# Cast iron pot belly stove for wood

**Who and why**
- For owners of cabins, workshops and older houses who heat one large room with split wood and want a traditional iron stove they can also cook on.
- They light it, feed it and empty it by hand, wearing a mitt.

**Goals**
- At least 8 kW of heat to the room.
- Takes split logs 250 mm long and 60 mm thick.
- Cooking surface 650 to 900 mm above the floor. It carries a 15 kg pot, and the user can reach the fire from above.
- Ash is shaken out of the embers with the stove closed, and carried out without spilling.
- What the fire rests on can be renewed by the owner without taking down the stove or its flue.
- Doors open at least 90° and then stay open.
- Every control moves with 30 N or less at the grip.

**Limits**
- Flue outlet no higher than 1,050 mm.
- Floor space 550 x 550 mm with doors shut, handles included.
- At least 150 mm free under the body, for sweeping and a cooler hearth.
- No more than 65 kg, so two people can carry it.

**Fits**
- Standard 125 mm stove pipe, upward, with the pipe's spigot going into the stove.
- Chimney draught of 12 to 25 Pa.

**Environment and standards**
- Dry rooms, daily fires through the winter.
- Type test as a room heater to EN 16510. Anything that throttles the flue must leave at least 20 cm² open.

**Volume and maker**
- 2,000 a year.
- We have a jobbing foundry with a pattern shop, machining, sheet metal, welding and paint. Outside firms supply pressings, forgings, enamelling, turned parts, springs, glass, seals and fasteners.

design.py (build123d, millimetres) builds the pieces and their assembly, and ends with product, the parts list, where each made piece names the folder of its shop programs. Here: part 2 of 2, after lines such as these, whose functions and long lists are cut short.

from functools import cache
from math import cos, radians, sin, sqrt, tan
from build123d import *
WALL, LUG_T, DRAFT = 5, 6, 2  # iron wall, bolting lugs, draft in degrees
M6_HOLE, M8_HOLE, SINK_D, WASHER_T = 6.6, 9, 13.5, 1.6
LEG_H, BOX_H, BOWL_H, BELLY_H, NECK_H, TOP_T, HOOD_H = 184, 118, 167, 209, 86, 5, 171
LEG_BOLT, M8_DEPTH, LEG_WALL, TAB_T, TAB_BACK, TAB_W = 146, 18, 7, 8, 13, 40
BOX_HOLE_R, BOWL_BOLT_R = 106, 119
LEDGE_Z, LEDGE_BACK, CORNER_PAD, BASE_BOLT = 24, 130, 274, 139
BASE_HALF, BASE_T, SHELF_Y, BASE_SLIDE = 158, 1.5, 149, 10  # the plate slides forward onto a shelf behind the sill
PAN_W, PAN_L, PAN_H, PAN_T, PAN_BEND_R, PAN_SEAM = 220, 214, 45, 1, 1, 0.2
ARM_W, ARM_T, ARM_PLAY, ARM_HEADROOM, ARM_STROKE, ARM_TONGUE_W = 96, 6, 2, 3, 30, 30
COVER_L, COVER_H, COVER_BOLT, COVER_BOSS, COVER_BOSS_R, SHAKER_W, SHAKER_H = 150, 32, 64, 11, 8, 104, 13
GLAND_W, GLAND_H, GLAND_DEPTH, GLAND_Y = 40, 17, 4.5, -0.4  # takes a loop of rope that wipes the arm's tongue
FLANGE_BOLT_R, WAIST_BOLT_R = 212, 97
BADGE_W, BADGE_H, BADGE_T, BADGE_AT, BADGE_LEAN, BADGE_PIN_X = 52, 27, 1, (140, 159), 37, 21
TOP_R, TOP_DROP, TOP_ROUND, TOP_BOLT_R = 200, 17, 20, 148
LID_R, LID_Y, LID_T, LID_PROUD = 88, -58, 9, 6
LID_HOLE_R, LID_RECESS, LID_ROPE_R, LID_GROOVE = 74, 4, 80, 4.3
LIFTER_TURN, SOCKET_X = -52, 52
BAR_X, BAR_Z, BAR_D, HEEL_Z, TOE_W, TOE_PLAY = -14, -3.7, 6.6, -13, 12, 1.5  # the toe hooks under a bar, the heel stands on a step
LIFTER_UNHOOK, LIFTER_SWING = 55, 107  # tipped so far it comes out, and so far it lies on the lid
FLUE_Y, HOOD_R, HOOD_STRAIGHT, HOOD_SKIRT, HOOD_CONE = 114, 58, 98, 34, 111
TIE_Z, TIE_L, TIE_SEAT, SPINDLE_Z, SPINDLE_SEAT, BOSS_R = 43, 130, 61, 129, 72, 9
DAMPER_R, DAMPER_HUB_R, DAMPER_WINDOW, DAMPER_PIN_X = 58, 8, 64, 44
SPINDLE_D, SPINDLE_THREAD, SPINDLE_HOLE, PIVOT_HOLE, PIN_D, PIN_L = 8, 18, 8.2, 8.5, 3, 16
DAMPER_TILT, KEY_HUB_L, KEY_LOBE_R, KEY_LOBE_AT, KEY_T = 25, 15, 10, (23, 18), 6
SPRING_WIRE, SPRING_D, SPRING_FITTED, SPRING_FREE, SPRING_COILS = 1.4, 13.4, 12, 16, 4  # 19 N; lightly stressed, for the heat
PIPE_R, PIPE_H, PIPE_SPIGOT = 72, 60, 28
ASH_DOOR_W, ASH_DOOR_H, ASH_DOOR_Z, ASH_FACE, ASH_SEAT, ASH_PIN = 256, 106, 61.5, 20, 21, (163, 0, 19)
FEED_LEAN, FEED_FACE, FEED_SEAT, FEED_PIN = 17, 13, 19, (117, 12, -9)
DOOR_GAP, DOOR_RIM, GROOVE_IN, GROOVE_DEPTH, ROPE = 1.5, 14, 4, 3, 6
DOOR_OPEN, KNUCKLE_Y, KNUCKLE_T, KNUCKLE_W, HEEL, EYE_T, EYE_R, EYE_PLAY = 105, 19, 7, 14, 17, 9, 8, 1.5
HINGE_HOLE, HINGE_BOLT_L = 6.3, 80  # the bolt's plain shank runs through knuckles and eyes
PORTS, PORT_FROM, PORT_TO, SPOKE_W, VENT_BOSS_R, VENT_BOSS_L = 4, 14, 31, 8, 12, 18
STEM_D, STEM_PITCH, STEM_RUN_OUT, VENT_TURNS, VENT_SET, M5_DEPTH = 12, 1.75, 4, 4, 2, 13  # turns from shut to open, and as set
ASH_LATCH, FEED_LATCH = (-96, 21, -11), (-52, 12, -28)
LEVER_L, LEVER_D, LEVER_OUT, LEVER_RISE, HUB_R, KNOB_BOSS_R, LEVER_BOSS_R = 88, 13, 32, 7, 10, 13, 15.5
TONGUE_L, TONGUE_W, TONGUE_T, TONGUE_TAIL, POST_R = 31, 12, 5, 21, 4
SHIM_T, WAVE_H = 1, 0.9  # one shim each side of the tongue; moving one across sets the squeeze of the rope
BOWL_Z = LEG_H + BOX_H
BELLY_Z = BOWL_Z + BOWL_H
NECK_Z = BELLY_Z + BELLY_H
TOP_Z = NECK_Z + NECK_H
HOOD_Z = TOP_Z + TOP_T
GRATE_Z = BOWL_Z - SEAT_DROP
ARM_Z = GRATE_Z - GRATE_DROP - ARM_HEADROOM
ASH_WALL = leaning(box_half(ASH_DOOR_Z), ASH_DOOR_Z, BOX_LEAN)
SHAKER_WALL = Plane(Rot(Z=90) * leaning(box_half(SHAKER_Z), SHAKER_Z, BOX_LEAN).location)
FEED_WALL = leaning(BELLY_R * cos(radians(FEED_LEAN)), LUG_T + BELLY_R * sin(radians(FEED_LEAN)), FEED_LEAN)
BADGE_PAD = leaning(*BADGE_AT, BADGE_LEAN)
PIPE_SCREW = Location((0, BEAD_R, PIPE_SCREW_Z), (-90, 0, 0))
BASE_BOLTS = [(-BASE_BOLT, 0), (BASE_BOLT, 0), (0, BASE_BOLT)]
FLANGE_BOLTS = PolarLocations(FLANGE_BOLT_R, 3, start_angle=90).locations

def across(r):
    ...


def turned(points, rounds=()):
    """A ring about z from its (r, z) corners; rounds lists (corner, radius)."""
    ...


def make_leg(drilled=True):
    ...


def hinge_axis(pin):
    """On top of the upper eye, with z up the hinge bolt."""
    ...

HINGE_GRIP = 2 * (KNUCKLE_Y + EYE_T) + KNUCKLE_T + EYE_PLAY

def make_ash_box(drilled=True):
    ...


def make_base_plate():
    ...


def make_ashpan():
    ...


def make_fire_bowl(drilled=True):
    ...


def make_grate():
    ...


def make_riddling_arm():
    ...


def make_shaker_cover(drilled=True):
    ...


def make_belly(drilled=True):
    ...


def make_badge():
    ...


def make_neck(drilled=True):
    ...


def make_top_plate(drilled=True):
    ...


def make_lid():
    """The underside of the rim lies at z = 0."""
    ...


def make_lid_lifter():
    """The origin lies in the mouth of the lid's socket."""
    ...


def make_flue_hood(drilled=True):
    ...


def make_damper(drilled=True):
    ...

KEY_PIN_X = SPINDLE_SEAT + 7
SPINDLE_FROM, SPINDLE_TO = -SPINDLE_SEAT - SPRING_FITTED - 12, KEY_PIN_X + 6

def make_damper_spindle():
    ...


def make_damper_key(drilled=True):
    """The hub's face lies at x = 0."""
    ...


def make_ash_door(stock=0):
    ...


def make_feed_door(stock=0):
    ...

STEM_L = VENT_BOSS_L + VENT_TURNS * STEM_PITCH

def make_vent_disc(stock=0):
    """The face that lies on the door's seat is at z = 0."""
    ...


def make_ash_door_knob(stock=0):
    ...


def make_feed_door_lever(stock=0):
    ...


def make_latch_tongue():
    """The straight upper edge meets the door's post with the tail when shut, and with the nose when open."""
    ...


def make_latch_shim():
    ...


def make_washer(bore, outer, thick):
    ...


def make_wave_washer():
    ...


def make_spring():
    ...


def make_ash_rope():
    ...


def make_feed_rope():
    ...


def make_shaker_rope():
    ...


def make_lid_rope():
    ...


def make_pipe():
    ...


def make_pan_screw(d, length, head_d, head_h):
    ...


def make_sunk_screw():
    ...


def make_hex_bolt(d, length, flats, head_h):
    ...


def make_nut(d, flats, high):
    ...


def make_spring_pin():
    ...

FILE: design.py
def make_badge_pin():
    return turned([(0, -6), (0.8, -6), (1, -5.4), (1, 0), (1.75, 0), (1.75, 1.2), (0, 1.2)], [(5, 1.1)])


if __name__ == "__main__":
    box_at, belly_at, hood_at = Pos(Z=LEG_H), Pos(Z=BELLY_Z), Pos(0, FLUE_Y, HOOD_Z)
    ash, feed = box_at * ASH_WALL.location, belly_at * FEED_WALL.location
    cover_at, badge_at = box_at * SHAKER_WALL.location, belly_at * BADGE_PAD.location
    lid_at = Pos(0, LID_Y, HOOD_Z + LID_PROUD - LID_T) * Rot(Z=LIFTER_TURN)
    lifter_at = lid_at * Pos(SOCKET_X, 0, LID_T)
    bar_at = lifter_at * Location((BAR_X, 0, BAR_Z), (90, 0, 0))
    damper_at = hood_at * Pos(Z=SPINDLE_Z) * Rot(X=DAMPER_TILT)
    spindle_at = damper_at * Rot(Y=90)
    over = Rot(X=180)
    legs = [box_at * Rot(Z=45 + 90 * k) * Pos(LEG_BOLT * sqrt(2)) for k in range(4)]
    seats = [ash * Pos(Z=ASH_SEAT), feed * Pos(Z=FEED_SEAT)]
    vents = [at * Pos(Z=VENT_SET * STEM_PITCH) for at in seats]
    vent_shut, vent_open = -360 * VENT_SET, 360 * (VENT_TURNS - VENT_SET)
    handles = [ash * Pos(ASH_LATCH[0], 0, ASH_LATCH[1]), feed * Pos(FEED_LATCH[0], 0, FEED_LATCH[1]) * Rot(Z=-LEVER_RISE)]
    strikes = [at * Pos(Z=back - face) for at, (_, face, back) in zip(handles, (ASH_LATCH, FEED_LATCH))]
    stem_ends = [at * Pos(Z=-STEM_L) * over for at in vents]
    shank_ends = [at * Pos(Z=-TONGUE_T - SHIM_T) * over for at in strikes]
    hinges = [ash * hinge_axis(ASH_PIN), feed * hinge_axis(FEED_PIN)]
    tie_at = hood_at * Pos(0, -TIE_SEAT, TIE_Z) * Rot(X=90)
    spring_at = spindle_at * Pos(Z=-SPINDLE_SEAT - SPRING_FITTED)
    spindle_end = spring_at * over
    # Body screws: the seat of the head, and the thickness that it clamps
    pans = [(Pos(x, y, BOWL_Z + LUG_T), LUG_T + WALL) for x, y in across(BOWL_BOLT_R)] + [(Pos(x, y, NECK_Z + LUG_T), 2 * LUG_T) for x, y in across(WAIST_BOLT_R)]
    shorts = [(box_at * Pos(x, y, LEDGE_Z - BASE_T) * over, BASE_T + WALL) for x, y in BASE_BOLTS]
    sunks = [(belly_at * at * Pos(Z=LUG_T), 2 * LUG_T) for at in FLANGE_BOLTS] + [(Pos(x, y, HOOD_Z), TOP_T + LUG_T) for x, y in across(TOP_BOLT_R)]
    cover_screws = [cover_at * Pos(x, y, LUG_T) for x, y in across(COVER_BOLT)]
    pipe_screw = hood_at * PIPE_SCREW
    washers = [at * Pos(Z=-grip) * over for at, grip in pans + shorts]
    nuts = [at * Pos(Z=WASHER_T) for at in washers] + [at * Pos(Z=-grip) * over for at, grip in sunks]
    # These nuts are only run up snug, so as not to strain the castings
    lock_nuts = [at * Pos(Z=-HINGE_GRIP) * over for at in hinges] + [tie_at * Pos(Z=-2 * TIE_SEAT) * over]

    assembly = Compound(children=[
        box_at * make_ash_box(),  # Ash box-1
        *[at * make_leg() for at in legs],  # Leg
        box_at * Pos(Z=LEDGE_Z - BASE_T) * make_base_plate(),  # Base plate-1
        box_at * Pos(0, LEDGE_BACK - PAN_L / 2 - PAN_T / 2, LEDGE_Z + PAN_T / 2) * make_ashpan(),  # Ashpan-1
        Pos(Z=BOWL_Z) * make_fire_bowl(),  # Fire bowl-1
        Pos(Z=GRATE_Z) * make_grate(),  # Grate-1
        Pos(Z=ARM_Z) * make_riddling_arm(),  # Riddling arm-1
        cover_at * make_shaker_cover(),  # Shaker cover-1
        cover_at * Pos(0, GLAND_Y, GLAND_DEPTH - ROPE) * make_shaker_rope(),  # Shaker rope-1
        belly_at * make_belly(),  # Belly-1
        badge_at * make_badge(),  # Badge-1
        Pos(Z=NECK_Z) * make_neck(),  # Neck-1
        Pos(Z=TOP_Z) * make_top_plate(),  # Top plate-1
        lid_at * make_lid(),  # Lid-1
        lid_at * Pos(Z=LID_GROOVE - ROPE) * make_lid_rope(),  # Lid rope-1
        lifter_at * make_lid_lifter(),  # Lid lifter-1
        hood_at * make_flue_hood(),  # Flue hood-1
        hood_at * Pos(Z=HOOD_H) * make_pipe(),  # Stove pipe-1
        damper_at * make_damper(),  # Damper-1
        spindle_at * make_damper_spindle(),  # Damper spindle-1
        damper_at * Pos(SPINDLE_SEAT) * make_damper_key(),  # Damper key-1
        ash * make_ash_door(),  # Ash door-1
        ash * make_ash_rope(),  # Ash door rope-1
        handles[0] * make_ash_door_knob(),  # Ash door knob-1
        feed * make_feed_door(),  # Feed door-1
        feed * make_feed_rope(),  # Feed door rope-1
        handles[1] * make_feed_door_lever(),  # Feed door lever-1
        *[at * make_vent_disc() for at in vents],  # Vent disc
        *[at * Pos(Z=-TONGUE_T) * make_latch_tongue() for at in strikes],  # Latch tongue
        *[at * Pos(Z=z) * make_latch_shim() for at in strikes for z in (0, -TONGUE_T - SHIM_T)],  # Latch shim
        spring_at * make_spring(),  # Friction spring-1
        *[at * Pos(Z=SHIM_T) * make_wave_washer() for at in strikes],  # Wave washer
        *[at * make_washer(5.3, 15, 1) for at in stem_ends],  # Vent washer
        *[at * Pos(Z=1) * make_pan_screw(5, 12, 9.5, 3.7) for at in stem_ends],  # Vent screw, thread lock
        *[at * make_washer(6.4, 18, WASHER_T) for at in shank_ends],  # Latch washer
        *[at * Pos(Z=WASHER_T) * make_pan_screw(6, 12, 12, 4.6) for at in shank_ends],  # Latch screw, thread lock
        *[at * make_hex_bolt(6, HINGE_BOLT_L, 10, 4) for at in hinges],  # Hinge bolt
        *[at * Pos(Z=-TAB_T) * over * make_washer(8.4, 16, WASHER_T) for at in legs],  # Leg washer
        *[at * Pos(Z=-TAB_T - WASHER_T) * over * make_hex_bolt(8, 25, 13, 5.3) for at in legs],  # Leg bolt
        *[at * make_pan_screw(6, 20, 12, 4.6) for at, _ in pans[:2]],  # Screw
        *[at * make_pan_screw(6, 25, 12, 4.6) for at, _ in pans[2:]],  # Long screw
        *[at * make_pan_screw(6, 16, 12, 4.6) for at in [at for at, _ in shorts] + cover_screws],  # Short screw
        pipe_screw * make_pan_screw(6, 16, 12, 4.6),  # Pipe screw-1
        *[at * make_sunk_screw() for at, _ in sunks],  # Countersunk screw
        *[at * make_washer(6.4, 12, WASHER_T) for at in washers],  # Washer
        *[at * make_nut(6, 10, 5.2) for at in nuts],  # Nut
        *[at * make_nut(6, 10, 6) for at in lock_nuts],  # Lock nut
        tie_at * make_pan_screw(6, TIE_L, 15, 3.3),  # Tie bolt-1
        spindle_end * make_washer(8.4, 16, WASHER_T),  # Spindle washer-1
        spindle_end * Pos(Z=WASHER_T) * make_nut(8, 13, 8),  # Spindle nut-1
        *[damper_at * Pos(x, 0, -PIN_L / 2) * make_spring_pin() for x in (DAMPER_PIN_X, KEY_PIN_X)],  # Spring pin
        *[badge_at * Pos(x, y, BADGE_T) * make_badge_pin() for x, y in across(BADGE_PIN_X)],  # Badge pin
    ])

    def made(name, material="cast iron", finish="#77797b paint", **more):
        return {name: {"folder": name.lower().replace(" ", "_"), "material": material, "finish": finish, **more}}

    def rope(name):
        return {name: {"bought": "glass fibre fire rope, soft knitted (0.15 N a mm at a quarter squeezed), 6 mm, set in high-temperature stove cement", "material": "glass fibre rope", "finish": "dark grey fabric"}}

    def stainless(bought, **more):
        """Hot fasteners of what moves or is undone, where zinc would burn off and rust would bind."""
        return {"bought": bought, "material": "stainless steel 304", "finish": "stainless steel", **more}

    def black(bought, finish="blackened steel"):
        """The body's fasteners are unplated steel, which grows as the iron does and so stays tight when hot."""
        return {"bought": bought, "material": "steel 8.8", "finish": finish}

    def lock_nut(d, grams):
        return stainless(f"all-metal lock nut DIN 980 M{d}, A2", grams=grams, threads=thread(d, 0, d, male=False))

    def copies(name, *numbers):
        return [f"{name}-{n}" for n in numbers]

    def outward(at):
        return list(at.z_axis.direction)

    def thread(d, start, end, male=True):
        return [{"male": male, "d": d, "pitch": {6: 1, 8: 1.25, STEM_D: STEM_PITCH}[d], "from": [0, 0, start], "to": [0, 0, end]}]

    def put(names, way, travel=60):
        return {"put": [names] if isinstance(names, str) else names, "from": list(way), "travel": travel}

    def axial(copy, at, travel=30):
        return put(copy, outward(at), travel)

    def from_inside(copy, at, travel=14, y=0):
        """Brought down the middle of the open stove, across, and on along its own axis."""
        off = at * Pos(Z=travel)
        return {"put": [copy], "path": [list(off.position - at.position), [-off.position.X, y - off.position.Y, 0], [0, 0, 400]]}

    def bolted(screws, first):
        """Each screw goes in from its head's side; washer and nut, numbered on from first, follow from inside."""
        return [step for n, screw in enumerate(screws, first) for step in
                (axial(screw, (pans + shorts)[n - 1][0]), from_inside(f"Washer-{n}", washers[n - 1]), from_inside(f"Nut-{n}", nuts[n - 1]))]

    def vent_parts(n):
        return [f"{name}-{n}" for name in ("Vent washer", "Vent screw, thread lock")]

    def latch_parts(n):
        return [f"Wave washer-{n}", f"Latch shim-{2 * n - 1}", f"Latch tongue-{n}", f"Latch shim-{2 * n}", f"Latch washer-{n}", f"Latch screw, thread lock-{n}"]

    def door_steps(n, name, at):
        back = -Vector(outward(at))
        return [{"put": [f"{name}-1"]}, put(f"{name} rope-1", back), put(f"Vent disc-{n}", outward(at)), *[put(copy, back) for copy in vent_parts(n)]]

    def latch_steps(n, handle, at):
        return [put(f"{handle}-1", outward(at)), *[put(copy, -Vector(outward(at))) for copy in latch_parts(n)]]

    def hinge_steps(n):
        return [axial(f"Hinge bolt-{n}", hinges[n - 1], HINGE_BOLT_L + 2), axial(f"Lock nut-{n}", lock_nuts[n - 1], 16)]

    def hinge(name, on, at, **more):
        return {"name": name, "type": "hinge", "on": on, "moves": name, "at": list(at.position), "axis": outward(at), **more}

    up, down, left, right = (0, 0, 1), (0, 0, -1), (-1, 0, 0), (1, 0, 0)
    toe_path = [list((lifter_at * Pos(x, 0, z)).position - lifter_at.position) for x, z in ((5.5, -0.5), (25, 30))]
    strike_edge = ash * Pos(DOOR_RIM - ASH_DOOR_W / 2, 0, ASH_LATCH[2]) * Rot(X=90)
    hook_path = [list((ash * Pos(x, 0, z)).position - ash.position) for x, z in ((DOOR_RIM, 0), (0, 90))]
    castings = ["Ash box", "Leg", "Shaker cover", "Belly", "Neck", "Top plate", "Lid", "Lid lifter", "Flue hood", "Damper", "Damper key",
                "Ash door knob", "Feed door lever"]
    product = {
        "name": "Cast iron pot belly wood stove",
        "yearly": 2000,
        "pieces": {
            **{name: piece for casting in castings for name, piece in made(casting).items()},
            **made("Fire bowl", inside="cast iron"),  # sprayed from outside only: the fire would burn paint off its inside
            **made("Ash door", threads=thread(STEM_D, ASH_SEAT - STEM_RUN_OUT - 1, ASH_SEAT - VENT_BOSS_L, male=False)),
            **made("Feed door", threads=thread(STEM_D, FEED_SEAT - STEM_RUN_OUT - 1, FEED_SEAT - VENT_BOSS_L, male=False)),
            **made("Vent disc", threads=thread(STEM_D, -STEM_L, -STEM_RUN_OUT)),  # its thread is left bare and rubbed with graphite
            # What slides under the fire is left unpainted: embers and rubbing would take the paint off
            **made("Grate", finish="cast iron"), **made("Riddling arm", finish="cast iron"),
            **made("Base plate", "mild steel S235", "oiled steel"), **made("Ashpan", "steel DC01", "oiled steel"),
            **made("Badge", "stainless steel 304", "polished stainless steel"),
            **made("Latch tongue", "stainless steel 304", "stainless steel"), **made("Latch shim", "stainless steel 304", "stainless steel"),
            **made("Damper spindle", "stainless steel 303", "stainless steel", threads=thread(8, SPINDLE_FROM, SPINDLE_FROM + SPINDLE_THREAD)),
            **made("Friction spring", "stainless steel 304", "stainless steel"),  # outside the flue, in room air; its lock nut takes up any set
            **rope("Lid rope"), **rope("Ash door rope"), **rope("Feed door rope"), **rope("Shaker rope"),
            "Stove pipe": {"bought": "stove pipe adaptor, 125 mm spigot to 140 mm socket, 0.6 mm steel", "material": "mild steel", "finish": "#77797b paint", "grams": 220},
            "Screw": black("ISO7045 M6x20"),
            "Long screw": black("ISO7045 M6x25"),
            "Short screw": black("ISO7045 M6x16"),
            "Pipe screw": stainless("ISO7045 M6x16"),
            "Latch screw, thread lock": stainless("ISO7045 M6x12"),  # here and at the vents a ceramic compound, good to 1000 C
            "Vent screw, thread lock": stainless("ISO7045 M5x12"),
            "Countersunk screw": black("ISO10642 M6x20", "#77797b paint"),
            "Tie bolt": stainless("mushroom head roofing bolt M6 x 130, A2", finish="#77797b paint", grams=26, threads=thread(6, -TIE_L, 0)),
            "Leg bolt": {"bought": "ISO4017 M8x25"},
            "Hinge bolt": stainless("hexagon bolt DIN 931 M6 x 80, part threaded, A2", grams=19, threads=thread(6, -HINGE_BOLT_L, 18 - HINGE_BOLT_L)),
            "Nut": black("ISO4032 M6"),
            "Lock nut": lock_nut(6, 2.5),
            "Spindle nut": lock_nut(8, 5.5),
            "Washer": black("ISO7089 M6"),
            "Leg washer": {"bought": "ISO7089 M8"},
            "Spindle washer": stainless("ISO7089 M8"),
            "Vent washer": stainless("large washer ISO7093 M5, 15 x 1, A2", grams=1.2),
            "Latch washer": stainless("large washer ISO7093 M6, 18 x 1.6, A2", grams=2.8),
            "Wave washer": {"bought": "wave spring washer 15 x 22 x 0.25, for 15 mm shaft, 35 N, nickel alloy X-750", "material": "nickel alloy X-750",
                            "finish": "bright steel", "grams": 0.4, "flexible": True},
            "Spring pin": stainless("slotted spring pin ISO 8752 3 x 16, A2", grams=0.5, flexible=True),
            "Badge pin": stainless("grooved pin 2 x 6, round head, ISO 8746, A2", grams=0.2),
        },
        "bodies": {
            "stove": ["Ash box-1"],
            "ash door": ["Ash door-1", "Ash door rope-1"],
            "feed door": ["Feed door-1", "Feed door rope-1"],
            "ash vent": ["Vent disc-1", *vent_parts(1)],
            "feed vent": ["Vent disc-2", *vent_parts(2)],
            "ash latch": ["Ash door knob-1", *latch_parts(1)],
            "feed latch": ["Feed door lever-1", *latch_parts(2)],
            "damper": ["Damper-1", "Damper spindle-1", "Damper key-1", "Spring pin-1", "Spring pin-2", "Friction spring-1", "Spindle washer-1", "Spindle nut-1"],
            "riddle": ["Riddling arm-1"],
            "ashpan": ["Ashpan-1"],
            "lid": ["Lid-1", "Lid rope-1"],
            "lifter": ["Lid lifter-1"],
        },
        # The fire cement that seals the joints of the sections, the base plate, the shaker cover, the hood and the pipe is put in by the fitter, and not drawn
        "joins": [
            *[[f"{name} rope-1", f"{name}-1", "glue"] for name in ("Lid", "Ash door", "Feed door")],
            ["Shaker rope-1", "Shaker cover-1", "glue"],
            ["Spring pin-1", "Damper-1", "press"], ["Spring pin-2", "Damper key-1", "press"],
            *[[pin, "Damper spindle-1", "press"] for pin in copies("Spring pin", 1, 2)],
            *[[pin, "Belly-1", "press"] for pin in copies("Badge pin", 1, 2)],
            ["Grate-1", "Fire bowl-1", "rests"], ["Stove pipe-1", "Flue hood-1", "rests"],
        ],
        "joints": [
            # The hinges lean back: a door falls shut from under 90 degrees, and past that its weight keeps it on its stop
            hinge("ash door", "stove", hinges[0], range=[0, DOOR_OPEN], after={"ash latch": -90}, holds_by="hand"),
            hinge("feed door", "stove", hinges[1], range=[0, DOOR_OPEN], after={"feed latch": -90}, holds_by="hand"),
            # A quarter turn clockwise opens a latch. Shut, the rope presses its tongue on the strike, and the lever's weight lies on the stop
            hinge("ash latch", "ash door", handles[0], range=[-90, 0], holds_by=["Wave washer-1", "Ash door-1"]),
            hinge("feed latch", "feed door", handles[1], range=[-90, 0], holds_by=["Wave washer-2", "Feed door-1"]),
            # The discs are balanced and their threads lock themselves; screwed home, they clamp onto their seats
            hinge("ash vent", "ash door", vents[0], type="screw", pitch=STEM_PITCH, range=[vent_shut, vent_open]),
            hinge("feed vent", "feed door", vents[1], type="screw", pitch=STEM_PITCH, range=[vent_shut, vent_open]),
            hinge("damper", "stove", spindle_at, holds_by=["Damper key-1", "Flue hood-1"]),
            {"name": "riddle", "type": "slide", "on": "stove", "moves": "riddle", "at": [0, 0, ARM_Z], "axis": right, "range": [0, ARM_STROKE]},
            {"name": "ashpan", "type": "slide", "on": "stove", "moves": "ashpan", "at": [0, 0, LEG_H + LEDGE_Z], "axis": [0, -1, 0], "range": [0, 310],
             "comes_out": True, "after": {"ash latch": -90, "ash door": DOOR_OPEN}},
            {"name": "lid", "type": "slide", "on": "stove", "moves": "lid", "at": list(lid_at.position), "axis": up, "range": [0, 80], "loose": True},
            # The lid's weight locks it between the lifter's hook and heel; tipped toward the lid's middle, the lifter unhooks
            hinge("lifter", "lid", bar_at, range=[0, LIFTER_SWING], holds_by="hand", slack=True),
        ],
        "stops": [
            {"joint": "ash door", "at": 0, "between": ["Ash door rope-1", "Ash box-1"]},
            {"joint": "ash door", "at": DOOR_OPEN, "between": ["Ash door-1", "Ash box-1"]},
            {"joint": "feed door", "at": 0, "between": ["Feed door rope-1", "Belly-1"]},
            {"joint": "feed door", "at": DOOR_OPEN, "between": ["Feed door-1", "Belly-1"]},
            *[{"joint": f"{door.lower()} latch", "at": at, "between": [f"Latch tongue-{n}", f"{door} door-1"]} for n, door in ((1, "Ash"), (2, "Feed")) for at in (-90, 0)],
            *[{"joint": f"{door.lower()} vent", "at": at, "between": [f"{piece}-{n}", f"{door} door-1"]}
              for n, door in ((1, "Ash"), (2, "Feed")) for at, piece in ((vent_shut, "Vent disc"), (vent_open, "Vent washer"))],
            {"joint": "lifter", "at": 0, "between": ["Lid lifter-1", "Lid-1"]},
            {"joint": "riddle", "at": 0, "between": ["Riddling arm-1", "Grate-1"]},
            {"joint": "riddle", "at": ARM_STROKE, "between": ["Riddling arm-1", "Shaker cover-1"]},
            {"joint": "ashpan", "at": 0, "between": ["Ashpan-1", "Ash box-1"]},
        ],
        "springs": [{"copy": "Friction spring-1", "from": ["damper", list(spring_at.position)], "to": ["stove", list((spring_at * Pos(Z=SPRING_FITTED)).position)]}],
        "order": [
            {"put": ["Ash box-1"]}, put("Fire bowl-1", up), *bolted(copies("Screw", 1, 2), 1),
            {"put": ["Base plate-1"], "path": [[0, BASE_SLIDE, 0], [0, 0, -60]]}, *bolted(copies("Short screw", 1, 2, 3), 5),
            put(copies("Leg", 1, 2, 3, 4), down), put(copies("Leg washer", 1, 2, 3, 4), down, 10), put(copies("Leg bolt", 1, 2, 3, 4), down, 30),
            put("Ashpan-1", (0, -1, 0), 320),
            # The ash door is built on the bench, latch and all; its tongue is hooked behind the strike, and its lugs are swung in between the eyes
            {"group": "Ash door", "steps": [*door_steps(1, "Ash door", ash), *latch_steps(1, "Ash door knob", ash)]},
            {"put": ["@Ash door"], "turn": {"at": list(strike_edge.position), "axis": outward(strike_edge), "angle": 3}, "path": hook_path}, *hinge_steps(1),
            put("Grate-1", up, 220), put("Riddling arm-1", right, 260),
            {"group": "cover", "steps": [{"put": ["Shaker cover-1"]}, put("Shaker rope-1", -Vector(outward(cover_at)))]}, put("@cover", right), put(copies("Short screw", 4, 5), outward(cover_at), 30),
            # The feed door is hung and its latch screwed on while the belly lies on the bench, open at its foot
            {"group": "Feed door", "steps": door_steps(2, "Feed door", feed)},
            {"group": "belly", "steps": [{"put": ["Belly-1"]}, axial("Badge-1", badge_at), put(copies("Badge pin", 1, 2), outward(badge_at), 10),
                                         axial("@Feed door", feed, 90), *hinge_steps(2), *latch_steps(2, "Feed door lever", feed)]},
            put("@belly", up), *[step for n in (1, 2, 3) for step in (put(f"Countersunk screw-{n}", up, 30), put(f"Nut-{7 + n}", down, 20))],
            put("Neck-1", up), *bolted(copies("Long screw", 1, 2), 3), put("Top plate-1", up),
            *[step for n in (4, 5) for step in (put(f"Countersunk screw-{n}", up, 30), from_inside(f"Nut-{7 + n}", nuts[6 + n], 10, LID_Y))],
            {"group": "hood", "steps": [{"put": ["Flue hood-1"]}, put("Damper-1", up, 80), put("Damper spindle-1", right, 190), put("Damper key-1", right),
                                        put(copies("Spring pin", 1, 2), outward(damper_at), 20), put("Friction spring-1", left), put("Spindle washer-1", left), put("Spindle nut-1", left)]},
            put("@hood", up, 80), axial("Tie bolt-1", tie_at, TIE_L + 5), axial("Lock nut-3", lock_nuts[2]), put("Stove pipe-1", up), axial("Pipe screw-1", pipe_screw),
            {"group": "lid", "steps": [{"put": ["Lid-1"]}, put("Lid rope-1", down)]}, put("@lid", up),
            {"put": ["Lid lifter-1"], "turn": {"at": list(bar_at.position), "axis": outward(bar_at), "angle": LIFTER_UNHOOK}, "path": toe_path},
        ],
        "show": [
            {"move": {"damper": 65, "feed latch": -90, "ash latch": -90}, "seconds": 1},
            {"move": {"feed door": DOOR_OPEN, "ash door": DOOR_OPEN}, "seconds": 1.2},
            {"move": {"riddle": ARM_STROKE, "ashpan": 170, "lid": 70}, "seconds": 1},
            {"move": {"riddle": 0, "ashpan": 0, "lid": 0}, "seconds": 1},
            {"move": {"feed door": 0, "ash door": 0}, "seconds": 1.2},
            {"move": {"feed latch": 0, "ash latch": 0}, "seconds": 0.6},
            {"move": {"damper": 0, "ash vent": vent_shut, "feed vent": vent_open}, "seconds": 1.5},
        ],
        "carries": [{"on": ["Top plate-1"], "newtons": 200}, {"on": ["Grate-1"], "newtons": 100}],
        "spec": {"size": [None, None, HOOD_Z + HOOD_H + PIPE_H], "grams": 51700,
                 "hot": {"Grate-1": 550, "Fire bowl-1": 400, "Belly-1": 400, "Flue hood-1": 350},  # all handles are worked with a mitt
                 "flows": [{"of": "air", "bar": 0.0002, "in": list((at * Rot(Z=45) * Pos((PORT_FROM + PORT_TO) / 2, 0, -3)).position), "out": [0, FLUE_Y - 30, HOOD_Z + HOOD_H],
                            "open": {"damper": 90 - DAMPER_TILT, "ash vent": vent_open, "feed vent": vent_open}, "bore": 4} for at in seats]},
    }
